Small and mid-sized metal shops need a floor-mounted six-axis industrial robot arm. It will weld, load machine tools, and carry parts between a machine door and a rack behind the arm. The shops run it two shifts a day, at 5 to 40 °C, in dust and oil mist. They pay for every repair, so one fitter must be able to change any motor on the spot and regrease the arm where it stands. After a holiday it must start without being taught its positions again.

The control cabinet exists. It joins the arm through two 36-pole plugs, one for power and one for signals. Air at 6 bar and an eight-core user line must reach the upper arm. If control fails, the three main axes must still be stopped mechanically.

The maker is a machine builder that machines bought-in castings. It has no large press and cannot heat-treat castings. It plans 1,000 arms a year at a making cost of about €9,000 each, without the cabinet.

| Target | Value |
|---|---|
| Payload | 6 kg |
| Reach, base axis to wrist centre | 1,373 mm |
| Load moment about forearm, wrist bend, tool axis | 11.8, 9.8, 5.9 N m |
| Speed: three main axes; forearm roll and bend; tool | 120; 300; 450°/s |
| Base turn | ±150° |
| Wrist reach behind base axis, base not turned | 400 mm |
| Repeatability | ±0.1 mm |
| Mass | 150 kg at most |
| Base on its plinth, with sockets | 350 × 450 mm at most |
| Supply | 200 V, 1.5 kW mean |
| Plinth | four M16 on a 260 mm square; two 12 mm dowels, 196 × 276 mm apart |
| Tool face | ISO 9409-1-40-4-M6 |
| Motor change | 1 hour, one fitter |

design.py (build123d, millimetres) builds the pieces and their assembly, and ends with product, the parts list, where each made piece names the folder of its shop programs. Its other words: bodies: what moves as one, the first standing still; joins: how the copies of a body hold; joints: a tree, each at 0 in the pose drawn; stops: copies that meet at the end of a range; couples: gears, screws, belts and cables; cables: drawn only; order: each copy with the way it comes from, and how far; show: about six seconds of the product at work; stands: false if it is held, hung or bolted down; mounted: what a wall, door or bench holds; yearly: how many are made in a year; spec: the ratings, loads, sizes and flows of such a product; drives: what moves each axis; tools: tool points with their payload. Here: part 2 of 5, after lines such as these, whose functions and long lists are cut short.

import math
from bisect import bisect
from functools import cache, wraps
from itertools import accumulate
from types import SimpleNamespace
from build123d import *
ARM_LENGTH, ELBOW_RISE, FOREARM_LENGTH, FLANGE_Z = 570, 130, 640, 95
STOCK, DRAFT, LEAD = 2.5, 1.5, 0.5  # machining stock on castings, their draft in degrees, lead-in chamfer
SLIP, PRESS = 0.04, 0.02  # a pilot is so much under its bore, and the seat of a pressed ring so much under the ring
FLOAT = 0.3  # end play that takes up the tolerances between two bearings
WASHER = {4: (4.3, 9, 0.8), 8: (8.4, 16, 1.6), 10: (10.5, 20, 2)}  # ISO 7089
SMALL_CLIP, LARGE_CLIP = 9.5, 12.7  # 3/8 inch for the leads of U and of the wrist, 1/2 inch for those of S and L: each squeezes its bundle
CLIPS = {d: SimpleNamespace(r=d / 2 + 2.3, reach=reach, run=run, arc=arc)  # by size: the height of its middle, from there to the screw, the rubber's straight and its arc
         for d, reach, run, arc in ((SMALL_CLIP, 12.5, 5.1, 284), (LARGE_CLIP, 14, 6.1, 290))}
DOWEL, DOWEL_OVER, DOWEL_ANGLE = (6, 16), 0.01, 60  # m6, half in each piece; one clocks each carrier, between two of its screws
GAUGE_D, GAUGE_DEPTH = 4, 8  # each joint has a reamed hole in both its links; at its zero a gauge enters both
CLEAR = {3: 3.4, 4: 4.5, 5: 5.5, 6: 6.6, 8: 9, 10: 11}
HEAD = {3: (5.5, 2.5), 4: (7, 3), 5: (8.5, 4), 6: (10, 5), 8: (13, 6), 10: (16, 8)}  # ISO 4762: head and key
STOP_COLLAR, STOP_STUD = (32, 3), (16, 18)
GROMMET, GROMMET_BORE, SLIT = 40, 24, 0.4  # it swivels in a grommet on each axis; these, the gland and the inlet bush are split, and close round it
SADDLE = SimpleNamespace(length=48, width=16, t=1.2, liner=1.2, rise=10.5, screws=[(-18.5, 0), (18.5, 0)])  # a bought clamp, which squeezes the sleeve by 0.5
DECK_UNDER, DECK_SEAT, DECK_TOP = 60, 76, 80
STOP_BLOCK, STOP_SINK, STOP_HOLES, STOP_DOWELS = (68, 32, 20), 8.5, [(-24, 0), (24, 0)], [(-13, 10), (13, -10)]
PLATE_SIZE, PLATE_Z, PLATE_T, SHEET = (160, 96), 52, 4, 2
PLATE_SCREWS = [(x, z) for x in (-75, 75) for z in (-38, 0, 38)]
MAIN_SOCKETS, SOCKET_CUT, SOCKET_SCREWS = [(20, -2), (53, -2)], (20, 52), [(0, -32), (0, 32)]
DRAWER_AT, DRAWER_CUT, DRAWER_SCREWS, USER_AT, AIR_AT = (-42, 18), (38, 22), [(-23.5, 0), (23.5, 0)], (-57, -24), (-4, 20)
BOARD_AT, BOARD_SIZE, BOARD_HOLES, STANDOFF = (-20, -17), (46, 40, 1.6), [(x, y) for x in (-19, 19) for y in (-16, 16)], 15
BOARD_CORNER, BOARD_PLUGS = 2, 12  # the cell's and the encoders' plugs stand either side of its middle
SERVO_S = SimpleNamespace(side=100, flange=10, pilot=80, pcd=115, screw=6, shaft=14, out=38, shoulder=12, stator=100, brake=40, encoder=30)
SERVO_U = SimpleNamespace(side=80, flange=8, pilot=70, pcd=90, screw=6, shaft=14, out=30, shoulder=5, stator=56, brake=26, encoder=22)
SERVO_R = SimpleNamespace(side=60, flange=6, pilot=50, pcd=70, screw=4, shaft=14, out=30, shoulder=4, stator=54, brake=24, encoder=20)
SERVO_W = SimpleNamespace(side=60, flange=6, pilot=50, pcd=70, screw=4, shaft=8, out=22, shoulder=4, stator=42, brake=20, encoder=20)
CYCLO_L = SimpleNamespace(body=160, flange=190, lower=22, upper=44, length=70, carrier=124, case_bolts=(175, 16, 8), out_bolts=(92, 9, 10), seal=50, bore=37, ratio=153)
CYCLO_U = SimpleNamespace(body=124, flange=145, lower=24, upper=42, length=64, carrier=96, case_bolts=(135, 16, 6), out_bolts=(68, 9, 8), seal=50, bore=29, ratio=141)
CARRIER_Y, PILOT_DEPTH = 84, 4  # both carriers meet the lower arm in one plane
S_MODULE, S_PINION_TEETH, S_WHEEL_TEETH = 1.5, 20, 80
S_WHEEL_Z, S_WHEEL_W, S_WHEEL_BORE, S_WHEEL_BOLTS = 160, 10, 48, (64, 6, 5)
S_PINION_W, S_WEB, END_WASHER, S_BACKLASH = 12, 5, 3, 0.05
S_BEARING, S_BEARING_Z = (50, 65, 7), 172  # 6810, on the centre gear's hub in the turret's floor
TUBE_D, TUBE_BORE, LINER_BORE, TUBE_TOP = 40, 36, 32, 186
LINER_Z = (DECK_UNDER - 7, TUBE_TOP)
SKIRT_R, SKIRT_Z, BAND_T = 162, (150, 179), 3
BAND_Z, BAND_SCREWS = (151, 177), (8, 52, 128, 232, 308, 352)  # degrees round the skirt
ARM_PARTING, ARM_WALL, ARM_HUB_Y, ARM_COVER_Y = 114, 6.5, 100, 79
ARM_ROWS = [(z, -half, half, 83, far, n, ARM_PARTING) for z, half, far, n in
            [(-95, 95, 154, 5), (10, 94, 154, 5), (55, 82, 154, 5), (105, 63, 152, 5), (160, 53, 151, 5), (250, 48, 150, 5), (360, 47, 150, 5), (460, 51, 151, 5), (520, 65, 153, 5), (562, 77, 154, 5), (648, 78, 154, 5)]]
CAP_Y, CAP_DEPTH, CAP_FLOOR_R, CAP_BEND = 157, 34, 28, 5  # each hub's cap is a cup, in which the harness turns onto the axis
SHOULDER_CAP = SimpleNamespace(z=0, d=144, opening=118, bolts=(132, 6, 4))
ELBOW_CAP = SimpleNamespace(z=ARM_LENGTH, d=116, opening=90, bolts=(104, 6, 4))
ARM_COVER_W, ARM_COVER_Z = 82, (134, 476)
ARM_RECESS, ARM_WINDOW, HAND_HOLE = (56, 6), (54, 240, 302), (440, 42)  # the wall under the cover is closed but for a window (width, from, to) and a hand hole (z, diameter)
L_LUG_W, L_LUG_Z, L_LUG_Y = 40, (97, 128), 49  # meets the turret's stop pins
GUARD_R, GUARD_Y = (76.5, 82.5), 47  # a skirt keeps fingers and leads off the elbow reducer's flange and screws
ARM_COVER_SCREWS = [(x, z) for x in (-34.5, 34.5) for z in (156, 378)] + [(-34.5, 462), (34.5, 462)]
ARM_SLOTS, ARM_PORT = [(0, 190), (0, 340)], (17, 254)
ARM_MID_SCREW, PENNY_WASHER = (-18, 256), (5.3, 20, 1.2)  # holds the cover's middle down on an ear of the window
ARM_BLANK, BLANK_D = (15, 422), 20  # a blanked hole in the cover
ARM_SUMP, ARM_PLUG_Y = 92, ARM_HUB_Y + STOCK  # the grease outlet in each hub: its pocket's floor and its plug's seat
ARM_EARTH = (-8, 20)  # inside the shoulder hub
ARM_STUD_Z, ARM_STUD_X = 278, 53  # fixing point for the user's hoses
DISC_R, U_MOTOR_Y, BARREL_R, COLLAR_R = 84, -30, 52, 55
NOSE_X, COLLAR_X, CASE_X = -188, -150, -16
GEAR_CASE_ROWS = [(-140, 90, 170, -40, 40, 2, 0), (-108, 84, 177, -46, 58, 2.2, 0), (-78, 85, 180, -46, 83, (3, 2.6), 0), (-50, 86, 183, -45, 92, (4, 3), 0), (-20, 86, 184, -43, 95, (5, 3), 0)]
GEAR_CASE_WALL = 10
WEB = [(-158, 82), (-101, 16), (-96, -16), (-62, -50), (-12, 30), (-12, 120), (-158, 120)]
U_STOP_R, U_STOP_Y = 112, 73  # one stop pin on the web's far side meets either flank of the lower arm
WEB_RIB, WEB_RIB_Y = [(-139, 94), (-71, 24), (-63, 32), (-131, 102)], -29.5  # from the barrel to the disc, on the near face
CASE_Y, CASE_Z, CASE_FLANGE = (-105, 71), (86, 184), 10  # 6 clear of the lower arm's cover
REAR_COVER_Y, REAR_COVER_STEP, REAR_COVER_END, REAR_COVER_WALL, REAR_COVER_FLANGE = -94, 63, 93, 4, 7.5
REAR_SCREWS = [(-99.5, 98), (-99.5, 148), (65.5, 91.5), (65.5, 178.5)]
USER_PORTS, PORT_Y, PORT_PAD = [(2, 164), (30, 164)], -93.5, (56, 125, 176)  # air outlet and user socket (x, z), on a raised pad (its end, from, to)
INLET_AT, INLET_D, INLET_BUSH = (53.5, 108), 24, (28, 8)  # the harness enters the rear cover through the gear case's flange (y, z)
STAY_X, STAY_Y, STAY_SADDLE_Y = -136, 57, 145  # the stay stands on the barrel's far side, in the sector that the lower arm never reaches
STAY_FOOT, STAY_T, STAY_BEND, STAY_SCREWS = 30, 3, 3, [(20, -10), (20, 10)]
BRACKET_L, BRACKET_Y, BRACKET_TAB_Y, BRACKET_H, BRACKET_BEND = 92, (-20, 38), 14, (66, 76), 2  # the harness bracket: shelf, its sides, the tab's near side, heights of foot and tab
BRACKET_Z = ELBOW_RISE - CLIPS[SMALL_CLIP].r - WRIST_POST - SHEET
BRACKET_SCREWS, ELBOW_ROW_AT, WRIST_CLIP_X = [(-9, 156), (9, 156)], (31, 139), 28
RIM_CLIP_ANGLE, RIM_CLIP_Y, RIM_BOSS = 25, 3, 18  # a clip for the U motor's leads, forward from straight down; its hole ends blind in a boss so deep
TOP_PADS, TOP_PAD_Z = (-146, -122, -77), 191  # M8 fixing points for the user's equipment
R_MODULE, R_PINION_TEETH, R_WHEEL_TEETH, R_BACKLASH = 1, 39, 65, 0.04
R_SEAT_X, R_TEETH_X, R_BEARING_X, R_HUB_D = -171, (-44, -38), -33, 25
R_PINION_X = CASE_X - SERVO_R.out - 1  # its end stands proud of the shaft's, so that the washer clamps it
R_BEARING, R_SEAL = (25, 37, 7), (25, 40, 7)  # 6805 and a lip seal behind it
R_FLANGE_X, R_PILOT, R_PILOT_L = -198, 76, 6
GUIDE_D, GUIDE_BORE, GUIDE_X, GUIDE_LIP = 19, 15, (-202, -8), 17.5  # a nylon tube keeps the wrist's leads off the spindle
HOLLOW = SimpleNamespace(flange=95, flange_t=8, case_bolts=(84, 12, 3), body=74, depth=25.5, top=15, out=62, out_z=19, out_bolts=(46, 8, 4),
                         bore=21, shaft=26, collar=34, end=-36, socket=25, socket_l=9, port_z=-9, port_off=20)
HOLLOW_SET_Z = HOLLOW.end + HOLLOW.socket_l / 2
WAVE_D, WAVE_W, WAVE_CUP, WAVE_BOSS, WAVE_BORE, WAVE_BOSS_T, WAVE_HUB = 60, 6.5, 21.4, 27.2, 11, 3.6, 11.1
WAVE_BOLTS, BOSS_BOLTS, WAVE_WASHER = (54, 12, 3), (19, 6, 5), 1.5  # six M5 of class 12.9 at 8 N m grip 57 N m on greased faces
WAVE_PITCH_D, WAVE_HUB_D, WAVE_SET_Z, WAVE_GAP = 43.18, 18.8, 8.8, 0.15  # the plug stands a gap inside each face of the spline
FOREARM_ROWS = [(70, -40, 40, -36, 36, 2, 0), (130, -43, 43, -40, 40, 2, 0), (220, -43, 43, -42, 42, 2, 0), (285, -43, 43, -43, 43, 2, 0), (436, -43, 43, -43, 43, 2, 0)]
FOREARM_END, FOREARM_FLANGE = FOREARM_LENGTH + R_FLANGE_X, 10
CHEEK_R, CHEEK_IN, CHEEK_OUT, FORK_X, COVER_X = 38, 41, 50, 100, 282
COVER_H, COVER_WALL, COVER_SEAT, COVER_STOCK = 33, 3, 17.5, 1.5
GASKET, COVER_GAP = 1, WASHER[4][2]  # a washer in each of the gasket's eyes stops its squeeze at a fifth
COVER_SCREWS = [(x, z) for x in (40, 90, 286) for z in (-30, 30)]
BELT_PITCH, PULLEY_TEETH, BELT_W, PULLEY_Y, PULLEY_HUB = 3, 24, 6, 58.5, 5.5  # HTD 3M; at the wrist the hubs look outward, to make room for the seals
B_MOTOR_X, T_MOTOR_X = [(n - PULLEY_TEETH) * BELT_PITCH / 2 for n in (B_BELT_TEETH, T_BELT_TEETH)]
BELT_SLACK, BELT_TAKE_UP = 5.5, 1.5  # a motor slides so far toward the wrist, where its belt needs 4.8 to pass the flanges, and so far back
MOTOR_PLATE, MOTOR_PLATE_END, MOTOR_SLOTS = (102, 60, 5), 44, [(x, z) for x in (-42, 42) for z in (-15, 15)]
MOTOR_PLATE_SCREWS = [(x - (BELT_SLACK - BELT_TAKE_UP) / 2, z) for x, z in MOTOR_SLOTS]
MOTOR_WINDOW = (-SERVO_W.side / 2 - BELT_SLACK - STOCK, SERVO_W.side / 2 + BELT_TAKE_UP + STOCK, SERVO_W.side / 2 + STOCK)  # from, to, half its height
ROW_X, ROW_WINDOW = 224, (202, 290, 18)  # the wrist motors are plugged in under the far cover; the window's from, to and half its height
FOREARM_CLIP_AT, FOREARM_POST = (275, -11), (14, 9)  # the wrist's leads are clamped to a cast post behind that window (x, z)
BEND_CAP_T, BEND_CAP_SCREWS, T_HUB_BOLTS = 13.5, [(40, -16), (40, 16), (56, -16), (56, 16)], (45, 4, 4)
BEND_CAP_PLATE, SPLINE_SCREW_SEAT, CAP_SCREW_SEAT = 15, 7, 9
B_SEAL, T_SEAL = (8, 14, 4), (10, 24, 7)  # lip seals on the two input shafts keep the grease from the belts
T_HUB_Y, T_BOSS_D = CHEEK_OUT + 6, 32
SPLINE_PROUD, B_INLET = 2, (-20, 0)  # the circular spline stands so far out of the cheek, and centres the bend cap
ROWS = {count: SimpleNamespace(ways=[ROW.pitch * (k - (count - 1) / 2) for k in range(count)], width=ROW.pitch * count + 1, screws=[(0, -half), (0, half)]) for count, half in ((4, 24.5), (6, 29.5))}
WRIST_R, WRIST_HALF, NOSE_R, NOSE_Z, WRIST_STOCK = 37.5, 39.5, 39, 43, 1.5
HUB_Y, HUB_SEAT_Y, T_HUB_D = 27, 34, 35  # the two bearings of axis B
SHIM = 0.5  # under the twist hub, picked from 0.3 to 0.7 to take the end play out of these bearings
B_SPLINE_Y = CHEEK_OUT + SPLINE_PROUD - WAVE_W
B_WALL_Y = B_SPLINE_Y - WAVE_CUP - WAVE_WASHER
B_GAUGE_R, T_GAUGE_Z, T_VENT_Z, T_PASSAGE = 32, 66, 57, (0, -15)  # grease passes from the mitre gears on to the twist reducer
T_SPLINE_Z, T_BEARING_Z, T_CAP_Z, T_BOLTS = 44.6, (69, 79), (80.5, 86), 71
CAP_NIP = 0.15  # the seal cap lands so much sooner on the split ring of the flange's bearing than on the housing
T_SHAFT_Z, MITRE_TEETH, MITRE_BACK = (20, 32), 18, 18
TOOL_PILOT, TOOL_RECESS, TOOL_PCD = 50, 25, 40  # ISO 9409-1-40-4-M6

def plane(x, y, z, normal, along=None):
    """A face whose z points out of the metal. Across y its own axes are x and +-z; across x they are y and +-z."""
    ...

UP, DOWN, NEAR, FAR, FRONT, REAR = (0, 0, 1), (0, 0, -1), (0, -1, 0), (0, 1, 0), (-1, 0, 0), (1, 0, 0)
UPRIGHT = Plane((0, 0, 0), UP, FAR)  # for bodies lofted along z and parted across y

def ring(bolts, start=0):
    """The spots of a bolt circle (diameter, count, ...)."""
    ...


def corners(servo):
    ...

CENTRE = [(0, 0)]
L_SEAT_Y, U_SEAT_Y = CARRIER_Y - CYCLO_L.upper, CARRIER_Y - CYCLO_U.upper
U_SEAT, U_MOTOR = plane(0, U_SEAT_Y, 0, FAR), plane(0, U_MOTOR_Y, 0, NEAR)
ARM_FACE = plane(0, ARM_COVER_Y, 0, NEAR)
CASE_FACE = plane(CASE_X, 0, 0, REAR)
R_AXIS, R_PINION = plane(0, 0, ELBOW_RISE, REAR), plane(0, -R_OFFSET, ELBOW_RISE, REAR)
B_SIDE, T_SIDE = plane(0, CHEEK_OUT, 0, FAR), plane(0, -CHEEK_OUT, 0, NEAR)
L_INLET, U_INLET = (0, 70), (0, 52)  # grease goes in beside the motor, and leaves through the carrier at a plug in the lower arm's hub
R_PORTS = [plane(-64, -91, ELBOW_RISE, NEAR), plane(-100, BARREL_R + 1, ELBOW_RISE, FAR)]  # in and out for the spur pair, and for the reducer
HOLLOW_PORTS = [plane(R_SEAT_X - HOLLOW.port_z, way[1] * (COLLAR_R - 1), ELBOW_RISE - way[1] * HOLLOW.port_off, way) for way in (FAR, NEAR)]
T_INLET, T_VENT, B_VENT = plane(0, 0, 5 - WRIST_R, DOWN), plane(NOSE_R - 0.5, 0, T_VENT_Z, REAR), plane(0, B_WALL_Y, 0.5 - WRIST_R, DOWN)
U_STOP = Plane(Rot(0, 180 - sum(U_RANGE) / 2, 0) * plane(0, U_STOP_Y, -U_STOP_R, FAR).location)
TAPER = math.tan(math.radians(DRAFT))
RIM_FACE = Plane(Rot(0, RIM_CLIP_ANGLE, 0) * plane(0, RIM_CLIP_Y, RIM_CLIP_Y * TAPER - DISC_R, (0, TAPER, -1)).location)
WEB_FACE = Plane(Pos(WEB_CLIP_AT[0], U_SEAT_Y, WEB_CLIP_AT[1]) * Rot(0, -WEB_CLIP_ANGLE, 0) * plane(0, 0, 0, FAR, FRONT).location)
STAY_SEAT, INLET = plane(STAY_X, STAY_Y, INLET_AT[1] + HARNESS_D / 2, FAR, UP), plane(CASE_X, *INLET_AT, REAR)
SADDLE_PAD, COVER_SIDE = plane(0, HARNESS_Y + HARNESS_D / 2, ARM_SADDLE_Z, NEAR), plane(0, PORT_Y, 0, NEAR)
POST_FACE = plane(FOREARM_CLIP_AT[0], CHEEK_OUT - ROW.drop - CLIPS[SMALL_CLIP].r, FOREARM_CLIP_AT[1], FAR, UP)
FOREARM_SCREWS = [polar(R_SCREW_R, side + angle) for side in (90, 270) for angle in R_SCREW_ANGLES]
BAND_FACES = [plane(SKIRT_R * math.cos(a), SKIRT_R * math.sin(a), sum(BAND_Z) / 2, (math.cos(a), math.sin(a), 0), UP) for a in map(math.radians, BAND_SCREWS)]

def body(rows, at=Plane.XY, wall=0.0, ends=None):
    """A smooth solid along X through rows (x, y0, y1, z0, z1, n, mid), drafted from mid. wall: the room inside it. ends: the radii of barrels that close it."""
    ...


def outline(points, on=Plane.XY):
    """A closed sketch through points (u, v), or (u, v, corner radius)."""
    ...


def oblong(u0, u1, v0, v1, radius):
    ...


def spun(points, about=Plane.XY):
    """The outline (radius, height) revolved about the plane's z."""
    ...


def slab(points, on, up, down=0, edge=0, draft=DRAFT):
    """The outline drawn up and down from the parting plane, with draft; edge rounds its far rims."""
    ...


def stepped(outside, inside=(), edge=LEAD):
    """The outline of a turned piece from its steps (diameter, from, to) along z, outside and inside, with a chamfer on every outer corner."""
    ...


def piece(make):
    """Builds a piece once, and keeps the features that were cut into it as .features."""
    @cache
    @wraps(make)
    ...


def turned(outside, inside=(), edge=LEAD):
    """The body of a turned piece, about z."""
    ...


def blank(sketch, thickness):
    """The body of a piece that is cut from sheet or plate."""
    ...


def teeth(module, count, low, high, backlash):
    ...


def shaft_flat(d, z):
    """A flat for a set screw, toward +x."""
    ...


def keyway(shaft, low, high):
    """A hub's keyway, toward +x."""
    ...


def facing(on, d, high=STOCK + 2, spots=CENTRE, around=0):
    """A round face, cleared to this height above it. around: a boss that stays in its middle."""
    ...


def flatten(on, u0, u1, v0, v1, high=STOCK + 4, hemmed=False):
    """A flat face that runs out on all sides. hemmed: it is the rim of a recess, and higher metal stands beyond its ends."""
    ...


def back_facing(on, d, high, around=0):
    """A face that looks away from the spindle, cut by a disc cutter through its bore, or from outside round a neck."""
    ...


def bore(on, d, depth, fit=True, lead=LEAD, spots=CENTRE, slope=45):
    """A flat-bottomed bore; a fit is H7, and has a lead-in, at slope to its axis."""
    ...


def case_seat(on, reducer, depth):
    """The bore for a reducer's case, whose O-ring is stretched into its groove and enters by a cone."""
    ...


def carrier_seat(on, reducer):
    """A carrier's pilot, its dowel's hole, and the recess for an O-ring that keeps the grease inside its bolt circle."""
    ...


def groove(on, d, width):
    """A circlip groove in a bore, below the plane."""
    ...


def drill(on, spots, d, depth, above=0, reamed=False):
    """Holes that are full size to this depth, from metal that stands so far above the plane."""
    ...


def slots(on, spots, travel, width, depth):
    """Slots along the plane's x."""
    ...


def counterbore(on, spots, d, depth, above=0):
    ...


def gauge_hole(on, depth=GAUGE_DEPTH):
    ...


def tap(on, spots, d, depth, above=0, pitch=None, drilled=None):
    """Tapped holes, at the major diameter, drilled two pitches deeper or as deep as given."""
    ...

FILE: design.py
@cache
def lower_arm_cast():
    across = Plane.XZ.offset(-ARM_PARTING)
    half, (low, high) = ARM_COVER_W / 2 + 1, ARM_COVER_Z
    ends = (ARM_ROWS[0][2], ARM_ROWS[-1][2])
    hubs, (x, z) = [(SHOULDER_CAP, CYCLO_L), (ELBOW_CAP, CYCLO_U)], ARM_MID_SCREW
    ear = slab(oblong(-half + 4, x + 8, z - 8, z + 8, 7), ARM_FACE.offset(-12), 13.5)
    with BuildPart() as outer:
        add(body(ARM_ROWS, UPRIGHT, ends=ends))
        add(slab(oblong(-half - 1, half + 1, low - 2, high + 2, 14), across, ARM_PARTING - ARM_COVER_Y + STOCK))
        add(slab(oblong(-ARM_RECESS[0] / 2, ARM_RECESS[0] / 2, low + 12, high - 10, 12), ARM_FACE.offset(-ARM_RECESS[1]), 12, draft=-3), mode=Mode.SUBTRACT)
        add(ear)
        add(slab(oblong(-L_LUG_W / 2, L_LUG_W / 2, *L_LUG_Z, 6), across, ARM_PARTING - L_LUG_Y, edge=2))
        add(spun([(0, CARRIER_Y - 1.5), (GUARD_R[0] - 1, CARRIER_Y - 1.5, 2), (GUARD_R[0], GUARD_Y, 1.5), (GUARD_R[1], GUARD_Y, 3), (GUARD_R[1] + 2, ARM_PARTING), (GUARD_R[1] + 1.8, ARM_PARTING + 6, 4), (70, ARM_PARTING + 16), (0, ARM_PARTING + 16)],
                 plane(0, 0, ARM_LENGTH, FAR)))
        for cap, reducer in hubs:
            r, face = reducer.carrier / 2 + 11, CARRIER_Y - PILOT_DEPTH - STOCK
            add(spun([(0, face), (r, face), (r + 4, ARM_PARTING), (cap.d / 2 + 3, ARM_PARTING + 1), (cap.d / 2 + 1, CAP_Y + STOCK), (0, CAP_Y + STOCK)], plane(0, 0, cap.z, FAR)))
            add(spun([(0, face), (13, face), (11, ARM_SUMP, 2), (0, ARM_SUMP)], plane(0, 0, cap.z, FAR)), mode=Mode.SUBTRACT)
        add(spun([(0, 30), (12, 30), (10, ARM_STUD_X - 0.3), (0, ARM_STUD_X)], plane(0, ARM_PARTING, ARM_STUD_Z, REAR)))
    with BuildPart() as room:
        add(body(ARM_ROWS, UPRIGHT, ARM_WALL, ends))
        add(slab(oblong(-60, 60, low - 3, high + 3, 5), Plane.XZ.offset(-ARM_COVER_Y - 13), 20, draft=0), mode=Mode.SUBTRACT)  # the wall under the cover
        add(slab(oblong(-30, 30, 50, low + 8, 10), Plane.XZ.offset(-ARM_COVER_Y - 19), 30, draft=0), mode=Mode.SUBTRACT)  # metal behind the lug
        add([slab(oblong(way * 60 - 18, way * 60 + 18, 468, 512, 10), across, 40, 40, draft=0) for way in (-1, 1)], mode=Mode.SUBTRACT)  # and where the elbow's stop pin meets the flanks
        add(spun([(0, 30), (10, 30), (14, 60), (0, 60)], plane(0, ARM_PARTING, ARM_STUD_Z, REAR)), mode=Mode.SUBTRACT)
        for cap, reducer in hubs:
            r = reducer.out_bolts[0] / 2 + 11
            add(spun([(0, 70), (r + 14, 70), (r, ARM_HUB_Y + STOCK, 3), (0, ARM_HUB_Y + STOCK)], plane(0, 0, cap.z, FAR)), mode=Mode.SUBTRACT)
            add(spun([(0, CAP_Y - 13), (cap.d / 2, CAP_Y - 13), (cap.d / 2 + 12, CAP_Y + 5), (0, CAP_Y + 5)], plane(0, 0, cap.z, FAR)), mode=Mode.SUBTRACT)
            add(spun([(0, ARM_PARTING), (cap.opening / 2 + 1, ARM_PARTING), (cap.opening / 2 - 0.5, CAP_Y + 25), (0, CAP_Y + 25)], plane(0, 0, cap.z, FAR)))
        add(slab(oblong(-ARM_WINDOW[0] / 2, ARM_WINDOW[0] / 2, *ARM_WINDOW[1:], 10), across, ARM_PARTING - ARM_COVER_Y + 25))
        add(spun([(0, 0), (HAND_HOLE[1] / 2 + 1, 0), (HAND_HOLE[1] / 2 - 0.5, 60), (0, 60)], plane(0, ARM_PARTING, HAND_HOLE[0], NEAR)))
        add([ear, slab(oblong(-SADDLE.length / 2 - 3, SADDLE.length / 2 + 3, -SADDLE.width / 2 - 4, SADDLE.width / 2 + 4, 5), SADDLE_PAD.offset(-12), 12, edge=2)], mode=Mode.SUBTRACT)
    return outer.part, room.part


@piece
def make_lower_arm():
    outer, room = lower_arm_cast()
    stud = plane(ARM_STUD_X, ARM_PARTING, ARM_STUD_Z, REAR)
    with BuildPart() as arm:
        add(outer)
        add(room, mode=Mode.SUBTRACT)
        for cap, reducer in ((SHOULDER_CAP, CYCLO_L), (ELBOW_CAP, CYCLO_U)):
            hub, rim, screw = plane(0, CARRIER_Y - PILOT_DEPTH, cap.z, NEAR), plane(0, CAP_Y, cap.z, FAR), reducer.out_bolts[2]
            facing(hub, reducer.carrier + 26, STOCK + 0.5)
            carrier_seat(hub, reducer)
            drill(hub.offset(-PILOT_DEPTH), ring(reducer.out_bolts), CLEAR[screw], ARM_HUB_Y - CARRIER_Y + STOCK + 1)
            facing(rim, cap.d + 5, STOCK + 0.5)
            facing(plane(0, ARM_HUB_Y, cap.z, FAR), reducer.out_bolts[0] + WASHER[screw][1] + 2, STOCK + 0.5, around=18)
            tap(plane(0, ARM_PLUG_Y, cap.z, FAR), CENTRE, 6, ARM_PLUG_Y - ARM_SUMP + 2.5)
            tap(rim, ring(cap.bolts), 4, 8)
        tap(plane(0, ARM_HUB_Y, 0, FAR), [ARM_EARTH], 5, 9.5)
        flatten(ARM_FACE, -ARM_COVER_W / 2 - 3, ARM_COVER_W / 2 + 3, ARM_COVER_Z[0] - 3, ARM_COVER_Z[1] + 3, STOCK + 0.5, hemmed=True)
        facing(ARM_FACE, 24, STOCK + 0.5, [ARM_MID_SCREW])
        tap(ARM_FACE, ARM_COVER_SCREWS, 4, 8)
        tap(ARM_FACE, [ARM_MID_SCREW], 5, 13.5)
        tap(SADDLE_PAD, SADDLE.screws, 4, 10)
        tap(stud, CENTRE, 8, 15)
        gauge_hole(plane(ARM_ROWS[1][1], ARM_PARTING - 8, 0, FRONT), ARM_WALL + 3)
        gauge_hole(plane(GUARD_R[1], GUARD_Y + 8, ARM_LENGTH, REAR))
    return arm.part


@cache
def elbow_cast():
    across, disc = Plane.XZ, plane(0, 0, 0, FAR)
    with BuildPart() as outer:
        add(spun([(0, NOSE_X - STOCK - 2), (COLLAR_R, NOSE_X - STOCK), (COLLAR_R, COLLAR_X, 3), (BARREL_R, COLLAR_X + 8, 3), (BARREL_R, -60), (40, -30), (0, -30)], R_AXIS))
        add(body(GEAR_CASE_ROWS, across))
        add(spun([(0, U_MOTOR_Y - STOCK), (61, U_MOTOR_Y - STOCK), (64, U_MOTOR_Y + 1.5), (DISC_R - 1, U_MOTOR_Y + 2.5, 9), (DISC_R, 0),
                  (DISC_R - (U_SEAT_Y + STOCK) * TAPER, U_SEAT_Y + STOCK), (0, U_SEAT_Y + STOCK)], disc))
        add(slab([(*p, 12) for p in WEB], across, 26, 34, edge=11, draft=2))
        add(slab([(*p, 4) for p in WEB_RIB], across, -WEB_RIB_Y, edge=2))
        add(slab(oblong(CASE_X - CASE_FLANGE - 2, CASE_X + STOCK + 2.5, CASE_Z[0] - 2, CASE_Z[1] + 2, 5), across, -CASE_Y[0] + 1, CASE_Y[1] + 1, draft=1.1))
        add([spun([(0, 160), (12, 160), (9.5, TOP_PAD_Z + 2), (0, TOP_PAD_Z + 3)], plane(x, 0, 0, UP)) for x in TOP_PADS])
        add([spun([(0, -20), (11, -20), (9, 2), (0, 2)], port) for port in R_PORTS + HOLLOW_PORTS])
        add(spun([(0, -U_STOP_Y), (25, -U_STOP_Y), (21, STOCK), (0, STOCK)], U_STOP))
        add(slab(oblong(4, STAY_FOOT + 1, -19, 19, 6), STAY_SEAT.offset(-14), 14 + STOCK))
        add(spun([(0, -24), (8.5, -24), (7.5, STOCK), (0, STOCK)], WEB_FACE))
    with BuildPart() as room:
        recess, body_r, back, journal = HOLLOW.flange / 2 + 0.5 - STOCK, HOLLOW.body / 2 - STOCK, R_SEAT_X + HOLLOW.depth, R_BEARING[1] / 2 - STOCK
        add(spun([(0, NOSE_X - 30), (body_r, NOSE_X - 29), (body_r, NOSE_X - 8), (recess, NOSE_X - 8), (recess, R_SEAT_X - STOCK), (body_r, R_SEAT_X - STOCK), (body_r, back - 2), (40, back + 3), (40, -100),
                  (37, -90), (37, R_TEETH_X[1] + 3, 3), (journal - 1, R_TEETH_X[1] + 3), (journal - 1, CASE_X + 30), (0, CASE_X + 31)], R_AXIS))
        add(spun([(0, R_TEETH_X[0]), (19.5, R_TEETH_X[0]), (19.5, CASE_X + 10), (0, CASE_X + 10)], R_PINION))
        add(body(GEAR_CASE_ROWS, across, GEAR_CASE_WALL) & slab(oblong(-104, R_TEETH_X[1] + 3, CASE_Z[0], CASE_Z[1], 10), across, 100, draft=0))
        seat = CYCLO_U.body / 2 - STOCK
        add(spun([(0, -15), (DISC_R - 11, -15, 8), (DISC_R - 11, 21, 6), (seat, 21, 3), (seat, U_SEAT_Y + 2 * STOCK), (seat - 2, U_SEAT_Y + 30), (0, U_SEAT_Y + 30)], disc))
        add(slab(oblong(-10, 10, -24, 24, 4), RIM_FACE, 0, RIM_BOSS, edge=3, draft=5), mode=Mode.SUBTRACT)
    return outer.part, room.part


@piece
def make_elbow_housing():
    outer, room = elbow_cast()
    nose, seat = [plane(x, 0, ELBOW_RISE, FRONT) for x in (NOSE_X, R_SEAT_X)]
    spindle, motor = R_AXIS.offset(CASE_X), R_PINION.offset(CASE_X)
    with BuildPart() as housing:
        add(outer)
        add(room, mode=Mode.SUBTRACT)
        facing(U_SEAT, 2 * DISC_R + 1, STOCK + 0.5)
        case_seat(U_SEAT, CYCLO_U, 24)
        tap(U_SEAT, ring(CYCLO_U.case_bolts, 11.25), 6, 15)
        facing(U_MOTOR, 130, STOCK + 0.5)
        bore(U_MOTOR, SERVO_U.pilot, 17)
        tap(U_MOTOR, corners(SERVO_U), 6, 10.5)
        tap(U_MOTOR, [U_INLET], 6, 10, drilled=19)
        for port in R_PORTS + HOLLOW_PORTS:
            facing(port, 20)
            tap(port, CENTRE, 6, 10, drilled=26)
        facing(U_STOP, 46, STOCK + 0.5)
        tap(U_STOP, CENTRE, STOP_STUD[0], STOP_STUD[1] + 3)
        gauge_hole(plane(DISC_R - 1, U_SEAT_Y - 8, 0, REAR))
        gauge_hole(plane(NOSE_X + 8, -COLLAR_R, ELBOW_RISE, NEAR))
        tap(RIM_FACE, CENTRE, 5, 10, above=0.5)
        facing(WEB_FACE, 18, STOCK + 0.5)
        tap(WEB_FACE, CENTRE, 5, 10)
        facing(STAY_SEAT, 46, STOCK + 0.5, [(STAY_FOOT / 2 + 2.5, 0)])
        tap(STAY_SEAT, STAY_SCREWS, 5, 10.5)
        facing(nose, 2 * COLLAR_R + 2, STOCK + 2)
        bore(nose, HOLLOW.flange + 1, R_SEAT_X - NOSE_X, fit=False)
        bore(seat, HOLLOW.body, HOLLOW.depth + 1)
        tap(seat, ring(HOLLOW.case_bolts, 15), 3, 10)
        flatten(CASE_FACE, CASE_Y[0] - 2, CASE_Y[1] + 2, CASE_Z[0] - 1, CASE_Z[1] + 3)
        bore(spindle, R_SEAL[1], R_SEAL[2])
        bore(spindle.offset(-R_SEAL[2]), R_BEARING[1], CASE_X - R_SEAL[2] - R_TEETH_X[1])  # the spindle's bearing floats
        bore(motor, SERVO_R.pilot, 4)
        bore(motor.offset(-4), R_MODULE * (R_PINION_TEETH + 2) + 4, CASE_X - R_TEETH_X[0], fit=False)
        tap(motor, corners(SERVO_R), 4, 11)
        bore(INLET, *INLET_BUSH)
        bore(INLET.offset(-INLET_BUSH[1]), INLET_D, CASE_FLANGE + 3 - INLET_BUSH[1], fit=False)
        tap(CASE_FACE, BRACKET_SCREWS, 4, 11)
        tap(CASE_FACE, REAR_SCREWS, 4, 14)
        for x in TOP_PADS:
            facing(plane(x, 0, TOP_PAD_Z, UP), 22)
            tap(plane(x, 0, TOP_PAD_Z, UP), CENTRE, 8, 13)
    return housing.part


def rear_cover_outline(inset):
    (low, high), far = CASE_Z, CASE_Y[1] - inset
    return [(REAR_COVER_Y + inset, low + inset, 12 - inset), (far, low + inset, 27 - inset), (far, high - inset, 27 - inset), (REAR_COVER_Y + inset, high - inset, 12 - inset)]


@cache
def rear_cover_cast():
    joint, depth = CASE_FACE.offset(-STOCK), REAR_COVER_END - CASE_X + STOCK
    with BuildPart() as outer:
        add(slab(oblong(*CASE_Y, *CASE_Z, 6), joint, REAR_COVER_FLANGE + STOCK))
        add(slab(rear_cover_outline(0.5), joint, REAR_COVER_STEP - CASE_X + STOCK, edge=1.5, draft=1))
        add(slab(rear_cover_outline(2), joint, depth, edge=8, draft=1))
        add(slab(oblong(PORT_Y - STOCK, PORT_Y + 4, *PORT_PAD[1:], 2.5), joint, PORT_PAD[0] - CASE_X + STOCK, draft=1))
    with BuildPart() as room:
        add(slab(rear_cover_outline(2 + REAR_COVER_WALL - 0.5), joint.offset(-1), depth - REAR_COVER_WALL + 1, edge=4, draft=1))
        x, z = USER_PORTS[0]
        pad = oblong(REAR_COVER_Y, REAR_COVER_Y + 11.5, z - 12, CASE_Z[1], 4)  # metal for the threads of the two fittings
        add(slab(pad, CASE_FACE.offset(REAR_COVER_END - CASE_X), 0, REAR_COVER_END - x + 7.5, draft=1), mode=Mode.SUBTRACT)
    return outer.part, room.part


@piece
def make_rear_cover():
    outer, room = rear_cover_cast()
    with BuildPart() as cover:
        add(outer)
        add(room, mode=Mode.SUBTRACT)
        flatten(plane(CASE_X, 0, 0, FRONT), CASE_Y[0] - 1, CASE_Y[1] + 1, -CASE_Z[1] - 1, -CASE_Z[0] + 1)
        drill(plane(CASE_X, 0, 0, FRONT), [(y, -z) for y, z in REAR_SCREWS], CLEAR[4], 9)
        facing(COVER_SIDE, 20, 3, USER_PORTS)
        tap(COVER_SIDE, USER_PORTS, 12, 12.5)
    return cover.part


def cheek_outline(inset=0):
    r = CHEEK_R - inset
    with BuildSketch() as shape:
        with Locations((COVER_X / 2, 0)):
            SlotCenterToCenter(COVER_X, 2 * r)
    return shape.face()


@cache
def forearm_cast():
    axis, (front, back_edge, high) = plane(0, 0, 0, REAR), MOTOR_WINDOW
    with BuildPart() as outer:
        extrude(Plane.XZ * cheek_outline(), CHEEK_OUT + 4, both=True)
        add(slab(oblong(-60, 400, -CHEEK_OUT - 3, CHEEK_OUT + 3, 5), Plane.XY, 45, 45), mode=Mode.INTERSECT)
        add(body(FOREARM_ROWS))
        back = FOREARM_END - FOREARM_FLANGE
        add(spun([(0, back - 12), (40, back - 12), (44, back - 3, 3), (COLLAR_R - 1, back - 1.5), (COLLAR_R - 1, FOREARM_END + STOCK), (0, FOREARM_END + STOCK + 2)], axis))
        for way in (1, -1):  # the fork, which opens from the parting
            add(slab(oblong(-70, FORK_X, -CHEEK_IN, CHEEK_IN, 10), Plane.XY, 50 * (way > 0), 50 * (way < 0), draft=-1.1), mode=Mode.SUBTRACT)
    with BuildPart() as room:
        add(slab(oblong(-CHEEK_IN - 1, CHEEK_IN + 1, -high, high, 5), axis.offset(FORK_X + 9), 166, edge=4, draft=0))
        add(slab(oblong(-CHEEK_IN - 0.5, CHEEK_IN + 0.5, -21, 21, 8), axis.offset(260), 48, edge=7, draft=0))
        add(spun([(0, 250), (28, 250), (36.5, 285), (36.5, FOREARM_END - 20), (R_PILOT / 2 - STOCK, FOREARM_END - 14), (R_PILOT / 2 - STOCK, FOREARM_END + 35), (0, FOREARM_END + 36)], axis))
        for x, side in ((B_MOTOR_X, B_SIDE), (T_MOTOR_X, T_SIDE)):
            add(slab(oblong(x + front, x + back_edge, -high, high, 6), side.offset(-20), 45, draft=0))
        add(slab(oblong(*ROW_WINDOW[:2], -ROW_WINDOW[2], ROW_WINDOW[2], 6), B_SIDE.offset(-15), 40, draft=0))
        (x, y, _), (wide, thick) = POST_FACE.origin, FOREARM_POST
        add(slab(oblong(x - wide / 2, x + wide / 2, y - thick, y, 2), Plane.XY, 40, 40, draft=0), mode=Mode.SUBTRACT)
    return outer.part, room.part


@piece
def make_forearm():
    outer, room = forearm_cast()
    end = plane(FOREARM_END, 0, 0, REAR)
    with BuildPart() as forearm:
        add(outer)
        add(room, mode=Mode.SUBTRACT)
        for side, x, hub, screws in ((B_SIDE, B_MOTOR_X, WAVE_D, BEND_CAP_SCREWS + [(ROW_X + u, v) for u, v in ROWS[4].screws]), (T_SIDE, T_MOTOR_X, T_HUB_D, ring(T_HUB_BOLTS, 45))):
            flatten(side, -CHEEK_R - 1, COVER_X + CHEEK_R + 1, -CHEEK_R - 1, CHEEK_R + 1)
            bore(side, hub, CHEEK_OUT - CHEEK_IN + 1)
            tap(side, COVER_SCREWS + screws + [(x + u, v) for u, v in MOTOR_PLATE_SCREWS], 4, 10.5)
        tap(POST_FACE, CENTRE, 5, FOREARM_POST[1] + 2.5)
        facing(end, 2 * COLLAR_R, STOCK + 2.5)
        bore(end, R_PILOT, R_PILOT_L + 1)
        drill(T_SIDE, [(B_GAUGE_R, 0)], GAUGE_D, CHEEK_OUT - CHEEK_IN + 1, reamed=True)
        gauge_hole(plane(FOREARM_END - FOREARM_FLANGE / 2, 1 - COLLAR_R, 0, NEAR))
        back_facing(plane(FOREARM_END - FOREARM_FLANGE, 0, 0, FRONT), 2 * COLLAR_R + 2, 8, around=87.5)
        drill(end, FOREARM_SCREWS, CLEAR[5], FOREARM_FLANGE + 1)
    return forearm.part


def cover_rim(inset):
    """The side cover's outline, drawn in by inset."""
    r = CHEEK_R - inset
    return oblong(-r, COVER_X + r, -r, r, r - 0.5)


@cache
def side_cover_cast():
    joint, depth = Plane.XY.offset(-COVER_STOCK), COVER_H + COVER_STOCK
    with BuildPart() as room:
        add(slab(cover_rim(COVER_WALL + 0.3), joint.offset(-1), depth - COVER_WALL + 1, edge=6, draft=2))
        add([spun([(0, -4), (6, -4), (7.2, depth), (0, depth)], plane(x, z, 0, UP)) for x, z in COVER_SCREWS], mode=Mode.SUBTRACT)
    return slab(cover_rim(0), joint, depth, edge=9, draft=2), room.part


@piece
def make_side_cover():
    outer, room = side_cover_cast()
    with BuildPart() as cover:
        add(outer)
        add(room, mode=Mode.SUBTRACT)
        flatten(plane(0, 0, 0, DOWN), -CHEEK_R - 1, COVER_X + CHEEK_R + 1, -CHEEK_R - 1, CHEEK_R + 1, 2)
        counterbore(plane(0, 0, COVER_H, UP), COVER_SCREWS, 8, COVER_H - COVER_SEAT)
        drill(plane(0, 0, COVER_SEAT, UP), COVER_SCREWS, CLEAR[4], COVER_SEAT + 0.5)
    return cover.part


@cache
def wrist_cast():
    side, nose, floor = WRIST_HALF + WRIST_STOCK, NOSE_Z + WRIST_STOCK + 1, B_WALL_Y + WRIST_STOCK
    with BuildPart() as outer:
        add(spun([(0, -side), (WRIST_R, -side), (WRIST_R, side), (0, side)], plane(0, 0, 0, FAR)))
        add(spun([(0, -10), (30, -10), (NOSE_R - 1, 14, 20), (NOSE_R, nose), (0, nose)]))
        add(slab(oblong(-60, 60, -60, nose - 0.1, 2), Plane.YZ, 45, 45), mode=Mode.INTERSECT)
    return outer.part, [spun([(0, floor), (27.5, floor, 3), (29, side), (0, side)], plane(0, 0, 0, FAR)),
                        spun([(0, -9), (10.3, -9, 3), (11.5, HUB_Y + 1.5, 2), (18, HUB_Y + 1.5, 2), (19, side), (0, side)], plane(0, 0, 0, NEAR)),
                        spun([(0, 15), (7.5, 15, 3), (8.7, nose), (0, nose)])]

@piece
def make_wrist_body():
    far, near, nose = plane(0, WRIST_HALF, 0, FAR), plane(0, -WRIST_HALF, 0, NEAR), plane(0, 0, NOSE_Z, UP)
    seat, wall = WRIST_HALF - HUB_Y, B_WALL_Y
    with BuildPart() as wrist:
        add(wrist_cast()[0])
        facing(far, 2 * WRIST_R + 2)
        bore(far, 68, 4.5)  # lip seal
        bore(far.offset(-4.5), 65 - PRESS, seat - 4.5, lead=0.3)
        bore(far.offset(-seat), 61, HUB_Y - wall, fit=False)
        bore(plane(0, wall, 0, FAR), WAVE_BORE, 2, lead=0.3)
        bore(plane(0, wall - 2, 0, FAR), 9, 1, fit=False)
        tap(plane(0, wall, 0, FAR), ring(BOSS_BOLTS), BOSS_BOLTS[2], 12)
        facing(near, 2 * WRIST_R + 2)
        bore(near, 42 - PRESS, seat)
        bore(near.offset(-seat), 38, 1.5, fit=False)
        bore(near.offset(-seat - 1.5), 26, HUB_Y - 1.5 + 11.5, fit=False)
        facing(nose, 2 * NOSE_R + 2)
        bore(nose, WAVE_D, 8.5)
        bore(nose.offset(-8.5), 22, NOSE_Z - 8.5 - T_SHAFT_Z[0], lead=0.3)
        groove(plane(0, 0, T_SHAFT_Z[1] + 1.1, UP), 23, 1.1)
        bore(plane(0, 0, T_SHAFT_Z[0], UP), 20.5, 14, fit=False)
        tap(nose, ring((T_BOLTS, 4), 45), 3, 8.5)
        drill(nose.offset(-8.5), [T_PASSAGE], 4, NOSE_Z - 8.5 - 11)
        facing(T_INLET, 16, 5.5)
        tap(T_INLET, CENTRE, 6, 8, drilled=21)
        facing(B_VENT, 11, 1)
        tap(B_VENT, CENTRE, 6, 8)
        drill(near, [(0, -B_GAUGE_R)], GAUGE_D, GAUGE_DEPTH, reamed=True)
    return wrist.part


# ---- Turned pieces, each along its link's own axis

@piece
def make_cable_tube():
    with BuildPart() as tube:
        low = DECK_UNDER - 4
        turned([(TUBE_D + 4, low, DECK_UNDER), (TUBE_D - SLIP, DECK_UNDER, TUBE_TOP)], [(TUBE_BORE, low, TUBE_TOP)], 1)
    return tube.part


@piece
def make_nylon_tube(d, bore_d, length):
    with BuildPart() as tube:
        with BuildSketch():
            Circle(d / 2)
            Circle(bore_d / 2, mode=Mode.SUBTRACT)
        extrude(amount=length)
    return tube.part


LINER, GUIDE = (TUBE_BORE - 0.2, LINER_BORE, LINER_Z[1] - LINER_Z[0]), (GUIDE_D, GUIDE_BORE, GUIDE_X[1] - GUIDE_X[0])


@piece
def make_centre_gear():
    shoulder, top = S_BEARING_Z - S_WHEEL_Z - FLOAT, S_BEARING_Z - S_WHEEL_Z + S_BEARING[2] - LEAD
    with BuildPart() as gear:
        turned([(S_MODULE * (S_WHEEL_TEETH + 2), 0, S_WHEEL_W), (53.5, S_WHEEL_W, shoulder), (S_BEARING[0], shoulder, top)], [(S_WHEEL_BORE, 0, 7), (TUBE_D + 2, 7, top)])
        counterbore(plane(0, 0, S_WHEEL_W, UP), ring(S_WHEEL_BOLTS), 9.5, S_WHEEL_W - S_WEB)
        drill(plane(0, 0, S_WEB, UP), ring(S_WHEEL_BOLTS), CLEAR[5], S_WEB + 1)
        teeth(S_MODULE, S_WHEEL_TEETH, 0, S_WHEEL_W, S_BACKLASH)
    return gear.part


@piece
def make_turret_pinion():
    length = SERVO_S.out - SERVO_S.shoulder + 1
    with BuildPart() as pinion:
        turned([(S_MODULE * (S_PINION_TEETH + 2), 0, S_PINION_W), (25, S_PINION_W, length)], [(SERVO_S.shaft, 0, length)])
        teeth(S_MODULE, S_PINION_TEETH, 0, S_PINION_W, S_BACKLASH)
        keyway(SERVO_S.shaft, 0, length)
    return pinion.part


@piece
def make_roll_spindle():
    nose, (low, high), clip, end = R_SEAT_X - HOLLOW.end, R_TEETH_X, R_BEARING_X + R_BEARING[2], CASE_X - 0.5
    tip = nose - HOLLOW.socket_l + 0.5
    with BuildPart() as spindle:
        turned([(HOLLOW.socket - SLIP, tip, nose), (28, nose, low), (R_MODULE * (R_WHEEL_TEETH + 2), low, high), (28, high, R_BEARING_X), (R_BEARING[0], R_BEARING_X, clip),
                (23.9, clip, clip + 1.3), (R_BEARING[0], clip + 1.3, end)], [(HOLLOW.bore, tip, end)])  # groove for DIN 471 25 x 1.2
        shaft_flat(HOLLOW.socket, R_SEAT_X - HOLLOW_SET_Z)
        teeth(R_MODULE, R_WHEEL_TEETH, low, high, R_BACKLASH)
    return spindle.part


@piece
def make_roll_flange():
    front, back = R_FLANGE_X - R_PILOT_L, R_SEAT_X - HOLLOW.out_z
    face = plane(0, 0, front, DOWN)
    with BuildPart() as flange:
        turned([(R_PILOT - SLIP, front, R_FLANGE_X), (2 * COLLAR_R - 2, R_FLANGE_X, back), (72, back, back + 3)],
               [(GUIDE_LIP, front, GUIDE_X[0]), (GUIDE_D + 0.2, GUIDE_X[0], back), (HOLLOW.out, back, back + 3)])
        drill(face, ring(HOLLOW.out_bolts), CLEAR[4], back - front + 1)
        tap(plane(0, 0, R_FLANGE_X, DOWN), FOREARM_SCREWS, 5, 10)
    return flange.part


@piece
def make_roll_pinion():
    low, high, end = R_PINION_X, R_TEETH_X[1] + 1, CASE_X - SERVO_R.shoulder
    with BuildPart() as pinion:
        turned([(R_MODULE * (R_PINION_TEETH + 2), low, high), (R_HUB_D, high, end)], [(SERVO_R.shaft, low, end)])
        teeth(R_MODULE, R_PINION_TEETH, low, high, R_BACKLASH)
        keyway(SERVO_R.shaft, low, end)
    return pinion.part


@piece
def make_bend_hub():
    top = B_SPLINE_Y
    with BuildPart() as hub:
        turned([(50, HUB_Y, HUB_SEAT_Y), (53.5, HUB_SEAT_Y, HUB_SEAT_Y + 1), (WAVE_D - SLIP, HUB_SEAT_Y + 1, top)], [(45, HUB_Y, top)])
        tap(plane(0, 0, top, UP), ring(WAVE_BOLTS, 15), 3, 5.5)
    return hub.part


@piece
def make_twist_hub():
    seat, top = T_HUB_Y - 9, T_HUB_Y + T_SEAL[2]
    with BuildPart() as hub:
        turned([(30, HUB_Y, HUB_SEAT_Y), (T_HUB_D - SLIP, HUB_SEAT_Y, CHEEK_OUT + SHIM), (56, CHEEK_OUT + SHIM, T_HUB_Y), (T_BOSS_D, T_HUB_Y, top)],
               [(22, HUB_Y, HUB_Y + 6), (19, HUB_Y + 6, seat), (22, seat, T_HUB_Y), (T_SEAL[1], T_HUB_Y, top)])
        drill(plane(0, 0, T_HUB_Y, UP), ring(T_HUB_BOLTS, 45), CLEAR[4], 7)
    return hub.part


PULLEY_L, B_CAP_BEARING_Y = PULLEY_HUB + BELT_W + 3.3, B_SPLINE_Y + WAVE_W + 0.8
BELT_Y, B_SEAL_Y = PULLEY_Y + (PULLEY_HUB + PULLEY_L) / 2, B_CAP_BEARING_Y + 5 + FLOAT + B_SEAL[2]
SHAFT_END_Y = round(2 * BELT_Y - PULLEY_Y, 1)
WAVE_SCREW_Z, MITRE_SCREW_Z = WAVE_W - WAVE_GAP - WAVE_SET_Z, MITRE_BACK - 3.5


@piece
def make_bend_shaft():
    back = B_SPLINE_Y + WAVE_W - WAVE_GAP
    with BuildPart() as shaft:
        turned([(5, B_WALL_Y - 2, B_WALL_Y + 3 + FLOAT), (6.5, B_WALL_Y + 3 + FLOAT, back - WAVE_HUB), (8, back - WAVE_HUB, back), (10.5, back, B_CAP_BEARING_Y),
                (8, B_CAP_BEARING_Y, SHAFT_END_Y)], edge=0.3)
        shaft_flat(8, B_SPLINE_Y + WAVE_SCREW_Z)
        shaft_flat(8, SHAFT_END_Y - PULLEY_HUB / 2)
    return shaft.part


@piece
def make_cross_shaft():
    clip, pulley = CHEEK_OUT + 3, SHAFT_END_Y - PULLEY_L
    with BuildPart() as shaft:
        turned([(6, 8, MITRE_BACK), (12.5, MITRE_BACK, HUB_Y), (10, HUB_Y, clip), (9.6, clip, clip + 1.1), (10, clip + 1.1, pulley), (8, pulley, SHAFT_END_Y)], edge=0.3)  # groove for DIN 471 10 x 1
        shaft_flat(6, MITRE_SCREW_Z)
        shaft_flat(8, SHAFT_END_Y - PULLEY_HUB / 2)
    return shaft.part


@piece
def make_twist_shaft():
    seat, (low, high) = T_SPLINE_Z - WAVE_W + WAVE_GAP, T_SHAFT_Z
    with BuildPart() as shaft:
        turned([(6, 8, MITRE_BACK), (10, MITRE_BACK, low - 1.1), (9.6, low - 1.1, low), (10, low, high), (12.5, high, seat),
                (8, seat, seat + WAVE_HUB)], edge=0.3)  # groove for DIN 471 10 x 1
        shaft_flat(6, MITRE_SCREW_Z)
        shaft_flat(8, T_SPLINE_Z - WAVE_SCREW_Z)
    return shaft.part


@piece
def make_wrist_housing():
    seat, top = T_BEARING_Z[0], T_CAP_Z[0] - CAP_NIP
    with BuildPart() as housing:
        turned([(2 * NOSE_R, NOSE_Z, top)], [(WAVE_D, NOSE_Z, T_SPLINE_Z), (47, T_SPLINE_Z, seat - 5), (57, seat - 5, seat), (65, seat, top)], 0.4)
        tap(plane(0, 0, T_SPLINE_Z, DOWN), ring(WAVE_BOLTS, 15), 3, 7)
        drill(plane(0, 0, top, UP), ring((T_BOLTS, 4), 45), CLEAR[3], top - NOSE_Z + 1)
        tap(plane(0, 0, top, UP), ring((T_BOLTS, 4)), 3, 8)
        facing(T_VENT, 11, 1)
        tap(T_VENT, CENTRE, 6, 8, drilled=16)
        gauge_hole(plane(NOSE_R, 0, T_GAUGE_Z, REAR), GAUGE_DEPTH - 1)  # in line with a pin hole of the tool flange
    return housing.part


@piece
def make_seal_cap():
    low, top = T_CAP_Z
    with BuildPart() as cap:
        turned([(65 - SLIP, T_BEARING_Z[1], low), (2 * NOSE_R, low, top)], [(57, T_BEARING_Z[1], low), (62, low, top)], 0.4)
        drill(plane(0, 0, top, UP), ring((T_BOLTS, 8)), CLEAR[3], top - low + 1)
    return cap.part


@piece
def make_tool_flange():
    """ISO 9409-1-40-4-M6: pilot 50 h7, recess 25 H7, four M6 and two 6 H7 pin holes on a 40 circle."""
    (low, high), face = T_BEARING_Z, plane(0, 0, FLANGE_Z, UP)
    with BuildPart() as flange:
        turned([(WAVE_BORE - SLIP, low - 5, low), (40 - SLIP, low, high), (46, high, high + 0.6), (TOOL_PILOT, high + 0.6, FLANGE_Z)])
        tap(plane(0, 0, low, DOWN), ring(BOSS_BOLTS), BOSS_BOLTS[2], 10)
        bore(face, TOOL_RECESS, 6, lead=1)
        tap(face, ring((TOOL_PCD, 4), 45), 6, 12)
        drill(face, ring((TOOL_PCD, 2)), 6, 10, reamed=True)
    return flange.part


# ---- Pieces cut from sheet and plate

def holes(spots, d):
    with Locations(*spots):
        Circle(d / 2, mode=Mode.SUBTRACT)


def shifted(spots, by):
    return [(u + by[0], v + by[1]) for u, v in spots]


SOCKET_HOLES = [s for at in MAIN_SOCKETS for s in shifted(SOCKET_SCREWS, at)]


@piece
def make_connector_plate():
    with BuildPart() as plate:
        with BuildSketch() as flat:
            RectangleRounded(*PLATE_SIZE, 4)
            holes(PLATE_SCREWS, CLEAR[4])
            holes([USER_AT, AIR_AT], 12.4)
            with Locations(*MAIN_SOCKETS):
                RectangleRounded(*SOCKET_CUT, 2, mode=Mode.SUBTRACT)
            with Locations(DRAWER_AT):
                RectangleRounded(*DRAWER_CUT, 2, mode=Mode.SUBTRACT)
        blank(flat.sketch, PLATE_T)
        tap(plane(0, 0, PLATE_T, UP), SOCKET_HOLES + shifted(DRAWER_SCREWS, DRAWER_AT) + shifted(BOARD_HOLES, BOARD_AT), 3, PLATE_T + 1.5)
    return plate.part


@piece
def make_battery_board():
    with BuildPart() as board:
        with BuildSketch():
            RectangleRounded(*BOARD_SIZE[:2], BOARD_CORNER)
            holes(BOARD_HOLES, 3.2)
        extrude(amount=BOARD_SIZE[2])
    return board.part


@piece
def make_stop_block():
    top = plane(0, 0, STOP_BLOCK[2], UP)
    with BuildPart() as block:
        with BuildSketch() as flat:
            RectangleRounded(*STOP_BLOCK[:2], 4)
        blank(flat.sketch, STOP_BLOCK[2])
        counterbore(top, STOP_HOLES, 14, STOP_SINK)
        drill(top.offset(-STOP_SINK), STOP_HOLES, CLEAR[8], STOP_BLOCK[2] - STOP_SINK + 0.5)
        drill(top, STOP_DOWELS, DOWEL[0], STOP_BLOCK[2] + 1, reamed=True)
        tap(top, CENTRE, STOP_STUD[0], STOP_BLOCK[2] + 4)
    return block.part


BAND_R, BAND_GAP = SKIRT_R + 0.1, 1  # degrees of open seam at the back


@piece
def make_band():
    with BuildPart() as band:
        with BuildSketch(Plane.XZ.rotated((0, 0, BAND_GAP / 2))):
            with Locations((BAND_R, BAND_Z[0])):
                Rectangle(BAND_T, BAND_Z[1] - BAND_Z[0], align=Align.MIN)
        revolve(axis=Axis.Z, revolution_arc=360 - BAND_GAP)
        with Locations(*BAND_FACES):
            Cylinder(CLEAR[4] / 2, 4 * BAND_T, mode=Mode.SUBTRACT)
    return band.part


@piece
def make_arm_cover():
    with BuildPart() as cover:
        with BuildSketch() as flat:
            add(outline(oblong(-ARM_COVER_W / 2, ARM_COVER_W / 2, *ARM_COVER_Z, 11)))
            holes(ARM_COVER_SCREWS, CLEAR[4])
            holes([ARM_MID_SCREW], CLEAR[5])
            holes([ARM_BLANK], BLANK_D)
            with Locations(*ARM_SLOTS):
                SlotOverall(30, 10, rotation=90, mode=Mode.SUBTRACT)
            with Locations(ARM_PORT):
                RectangleRounded(20, 20, 3, mode=Mode.SUBTRACT)
        blank(flat.sketch, SHEET)
    return cover.part


def cap_inside(cap):
    """The corners of a cap's inside, from the hole in its floor to its rim."""
    return [(GROMMET / 2, 0), (CAP_FLOOR_R, 0), (cap.opening / 2 - 2, CAP_DEPTH), (cap.d / 2, CAP_DEPTH)]


def hub_cap(cap):
    hole, floor, brim, rim = cap_inside(cap)
    mitre = SHEET * math.tan(math.atan2(CAP_DEPTH, brim[0] - floor[0]) / 2)
    add(spun([hole, (*floor, CAP_BEND), (*brim, CAP_BEND + SHEET), rim,
              (rim[0], CAP_DEPTH - SHEET), (brim[0] + mitre, CAP_DEPTH - SHEET, CAP_BEND), (floor[0] + mitre, -SHEET, CAP_BEND + SHEET), (hole[0], -SHEET)]))
    drill(plane(0, 0, CAP_DEPTH, UP), ring(cap.bolts), CLEAR[4], SHEET + 0.5)


@piece
def make_shoulder_cap():
    with BuildPart() as cap:
        hub_cap(SHOULDER_CAP)
    return cap.part


@piece
def make_elbow_cap():
    with BuildPart() as cap:
        hub_cap(ELBOW_CAP)
    return cap.part


# The harness bracket's holes, as (along the shelf or up from its underside, across, diameter), and the slant of its shelf's near edge
SHELF_HOLES = [(WRIST_CLIP_X - CASE_X, CLIPS[SMALL_CLIP].reach, CLEAR[5])]
FOOT_HOLES = [(ELBOW_RISE - BRACKET_Z, 0, GUIDE_D + 0.6), *((z - BRACKET_Z, y, CLEAR[4]) for y, z in BRACKET_SCREWS)]
TAB_HOLES = [(ELBOW_ROW_AT[1] + v - BRACKET_Z, ELBOW_ROW_AT[0], CLEAR[4]) for _, v in ROWS[6].screws]
SHELF_SLANT = [(20, BRACKET_Y[0]), (BRACKET_L - 20, BRACKET_TAB_Y)]


@piece
def make_harness_bracket():
    """The foot's outer face is x = 0, and the shelf's underside z = 0."""
    length, (near, far), (foot, tab), outside = BRACKET_L, BRACKET_Y, BRACKET_H, BRACKET_BEND + SHEET
    with BuildPart() as bracket:
        extrude(outline([(0, foot), (0, 0, outside), (length, 0, outside), (length, tab), (length - SHEET, tab), (length - SHEET, SHEET, BRACKET_BEND), (SHEET, SHEET, BRACKET_BEND), (SHEET, foot)],
                        Plane.XZ.offset(-near)), far - near, dir=FAR)
        extrude(outline([*SHELF_SLANT, (length, BRACKET_TAB_Y), (length, near)]), tab, dir=UP, mode=Mode.SUBTRACT)
        for face, d in [*((plane(x, y, 0, UP), d) for x, y, d in SHELF_HOLES), *((plane(x, y, z, REAR), d) for x, spots in ((0, FOOT_HOLES), (length, TAB_HOLES)) for z, y, d in spots)]:
            with Locations(face):
                Cylinder(d / 2, 2 * SHEET, mode=Mode.SUBTRACT)
    return bracket.part


STAY_FACE, STAY_W = plane(0, 0, STAY_SADDLE_Y - STAY_Y, FRONT), SADDLE.length + 2
STAY_H = STAY_FACE.origin.Z + SADDLE.width / 2


@piece
def make_harness_stay():
    """The foot's underside is z = 0, and the harness lies along the face x = 0."""
    with BuildPart() as stay:
        extrude(outline([(0, STAY_H), (0, 0, STAY_BEND + STAY_T), (STAY_FOOT, 0), (STAY_FOOT, STAY_T), (STAY_T, STAY_T, STAY_BEND), (STAY_T, STAY_H)], Plane.XZ), STAY_W / 2, both=True)
        for face, spots, screw in ((Plane.XY, STAY_SCREWS, 5), (STAY_FACE, SADDLE.screws, 4)):
            with Locations(face), Locations(*spots):
                Cylinder(CLEAR[screw] / 2, 2 * STAY_T, mode=Mode.SUBTRACT)
    return stay.part


@piece
def make_motor_plate():
    length, height, thick = MOTOR_PLATE
    with BuildPart() as plate:
        with BuildSketch() as flat:
            RectangleRounded(length, MOTOR_PLATE_END, 4)
            RectangleRounded(SERVO_W.side + 4, height, 4)
            fillet([v for v in flat.vertices() if abs(v.X) == SERVO_W.side / 2 + 2 and abs(v.Y) == MOTOR_PLATE_END / 2], 3)
            holes(CENTRE, SERVO_W.pilot - 2)
            holes([(length / 2 - 8, 0)], 6)  # for the spring balance that tensions the belt
        blank(flat.sketch, thick)
        under = plane(0, 0, 0, DOWN)
        bore(under, SERVO_W.pilot, thick + 0.5)
        tap(under, corners(SERVO_W), 4, thick + 1.5)
        slots(under, MOTOR_SLOTS, BELT_SLACK + BELT_TAKE_UP, CLEAR[4], thick + 0.5)
    return plate.part


@piece
def make_bend_cap():
    under, top, tail = plane(0, 0, 0, DOWN), plane(0, 0, BEND_CAP_T, UP), BEND_CAP_SCREWS[-1][0] + 6
    with BuildPart() as cap:
        with BuildSketch() as flat:
            Circle(33)
            add(outline(oblong(0, tail, -22, 22, 5)))
            fillet(flat.vertices().filter_by_position(Axis.X, 15, 28), 4)
        blank(flat.sketch, BEND_CAP_PLATE)
        flatten(top, -34, tail + 1, -34, 34, BEND_CAP_PLATE - BEND_CAP_T + 0.2)
        bore(under, WAVE_D, SPLINE_PROUD, lead=0.3)  # bored in one holding with the bearing's seat
        bore(under.offset(-SPLINE_PROUD), 44, 0.5, fit=False)
        bore(under.offset(-SPLINE_PROUD - 0.5), 16, 5.3, lead=0.3)
        bore(under.offset(-SPLINE_PROUD - 5.8), B_SEAL[1], FLOAT + B_SEAL[2], lead=0.3)  # the seal goes in before the bearing, and the grease presses it against the lip
        drill(top, CENTRE, B_SEAL[0] + 2, BEND_CAP_T + 0.5)
        tap(top, [B_INLET], 6, 8, drilled=BEND_CAP_T + 0.5)
        for spots, screw, seat, sink in ((ring(WAVE_BOLTS, 15), 3, SPLINE_SCREW_SEAT, 6), (BEND_CAP_SCREWS, 4, CAP_SCREW_SEAT, 8)):
            counterbore(top, spots, sink, BEND_CAP_T - seat)
            drill(plane(0, 0, seat, UP), spots, CLEAR[screw], seat + 0.5)
    return cap.part


def boss_washer(d):
    with BuildSketch() as flat:
        Circle(d / 2)
        holes(CENTRE, WAVE_BORE + 0.3)
        holes(ring(BOSS_BOLTS), BOSS_BOLTS[2] + 0.3)
    return flat.sketch


@piece
def make_flexspline_washer():
    with BuildPart() as washer:
        blank(boss_washer(WAVE_BOSS), WAVE_WASHER)
    return washer.part


@piece
def make_clamp_plate():
    with BuildPart() as plate:  # holds the inner ring of the flange's bearing
        blank(boss_washer(46), WAVE_WASHER)
    return plate.part


@piece
def make_hub_shim():
    with BuildPart() as shim:
        with BuildSketch() as flat:
            Circle(28)
            holes(CENTRE, T_HUB_D + 0.5)
            holes(ring(T_HUB_BOLTS, 45), CLEAR[4])
        blank(flat.sketch, SHIM)
    return shim.part


@piece
def make_cover_gasket():
    with BuildPart() as gasket:
        with BuildSketch() as flat:
            add(cheek_outline())
            add(cheek_outline(COVER_WALL + 0.5), mode=Mode.SUBTRACT)
            with Locations(*COVER_SCREWS):
                Circle(WASHER[4][1] / 2 + 3.1)
            holes(COVER_SCREWS, WASHER[4][1])
        blank(flat.sketch, GASKET)
    return gasket.part


# ---- Bought parts

BOTTOM = (Align.CENTER, Align.CENTER, Align.MIN)


def rings(*steps, bore=0, edge=LEAD):
    """A round body from its steps (diameter, from, to)."""
    return spun(stepped(steps, [(bore, steps[0][1], steps[-1][2])] if bore else (), edge))


def hexagon(across, low, high, mode=Mode.ADD):
    with BuildSketch(Plane.XY.offset(low)) as shape:
        RegularPolygon(across / 2, 6, major_radius=False)
    extrude(shape.sketch, high - low, mode=mode)


def servo_section(servo, less=0):
    """The housing's section: a square with its corners cut back for the screws."""
    with BuildSketch() as shape:
        Rectangle(servo.side - less, servo.side - less)
        Rectangle(*[servo.pcd - HEAD[servo.screw][0] - 2 - less] * 2, rotation=45, mode=Mode.INTERSECT)
        fillet(shape.vertices(), servo.side / 12)
    return shape.sketch
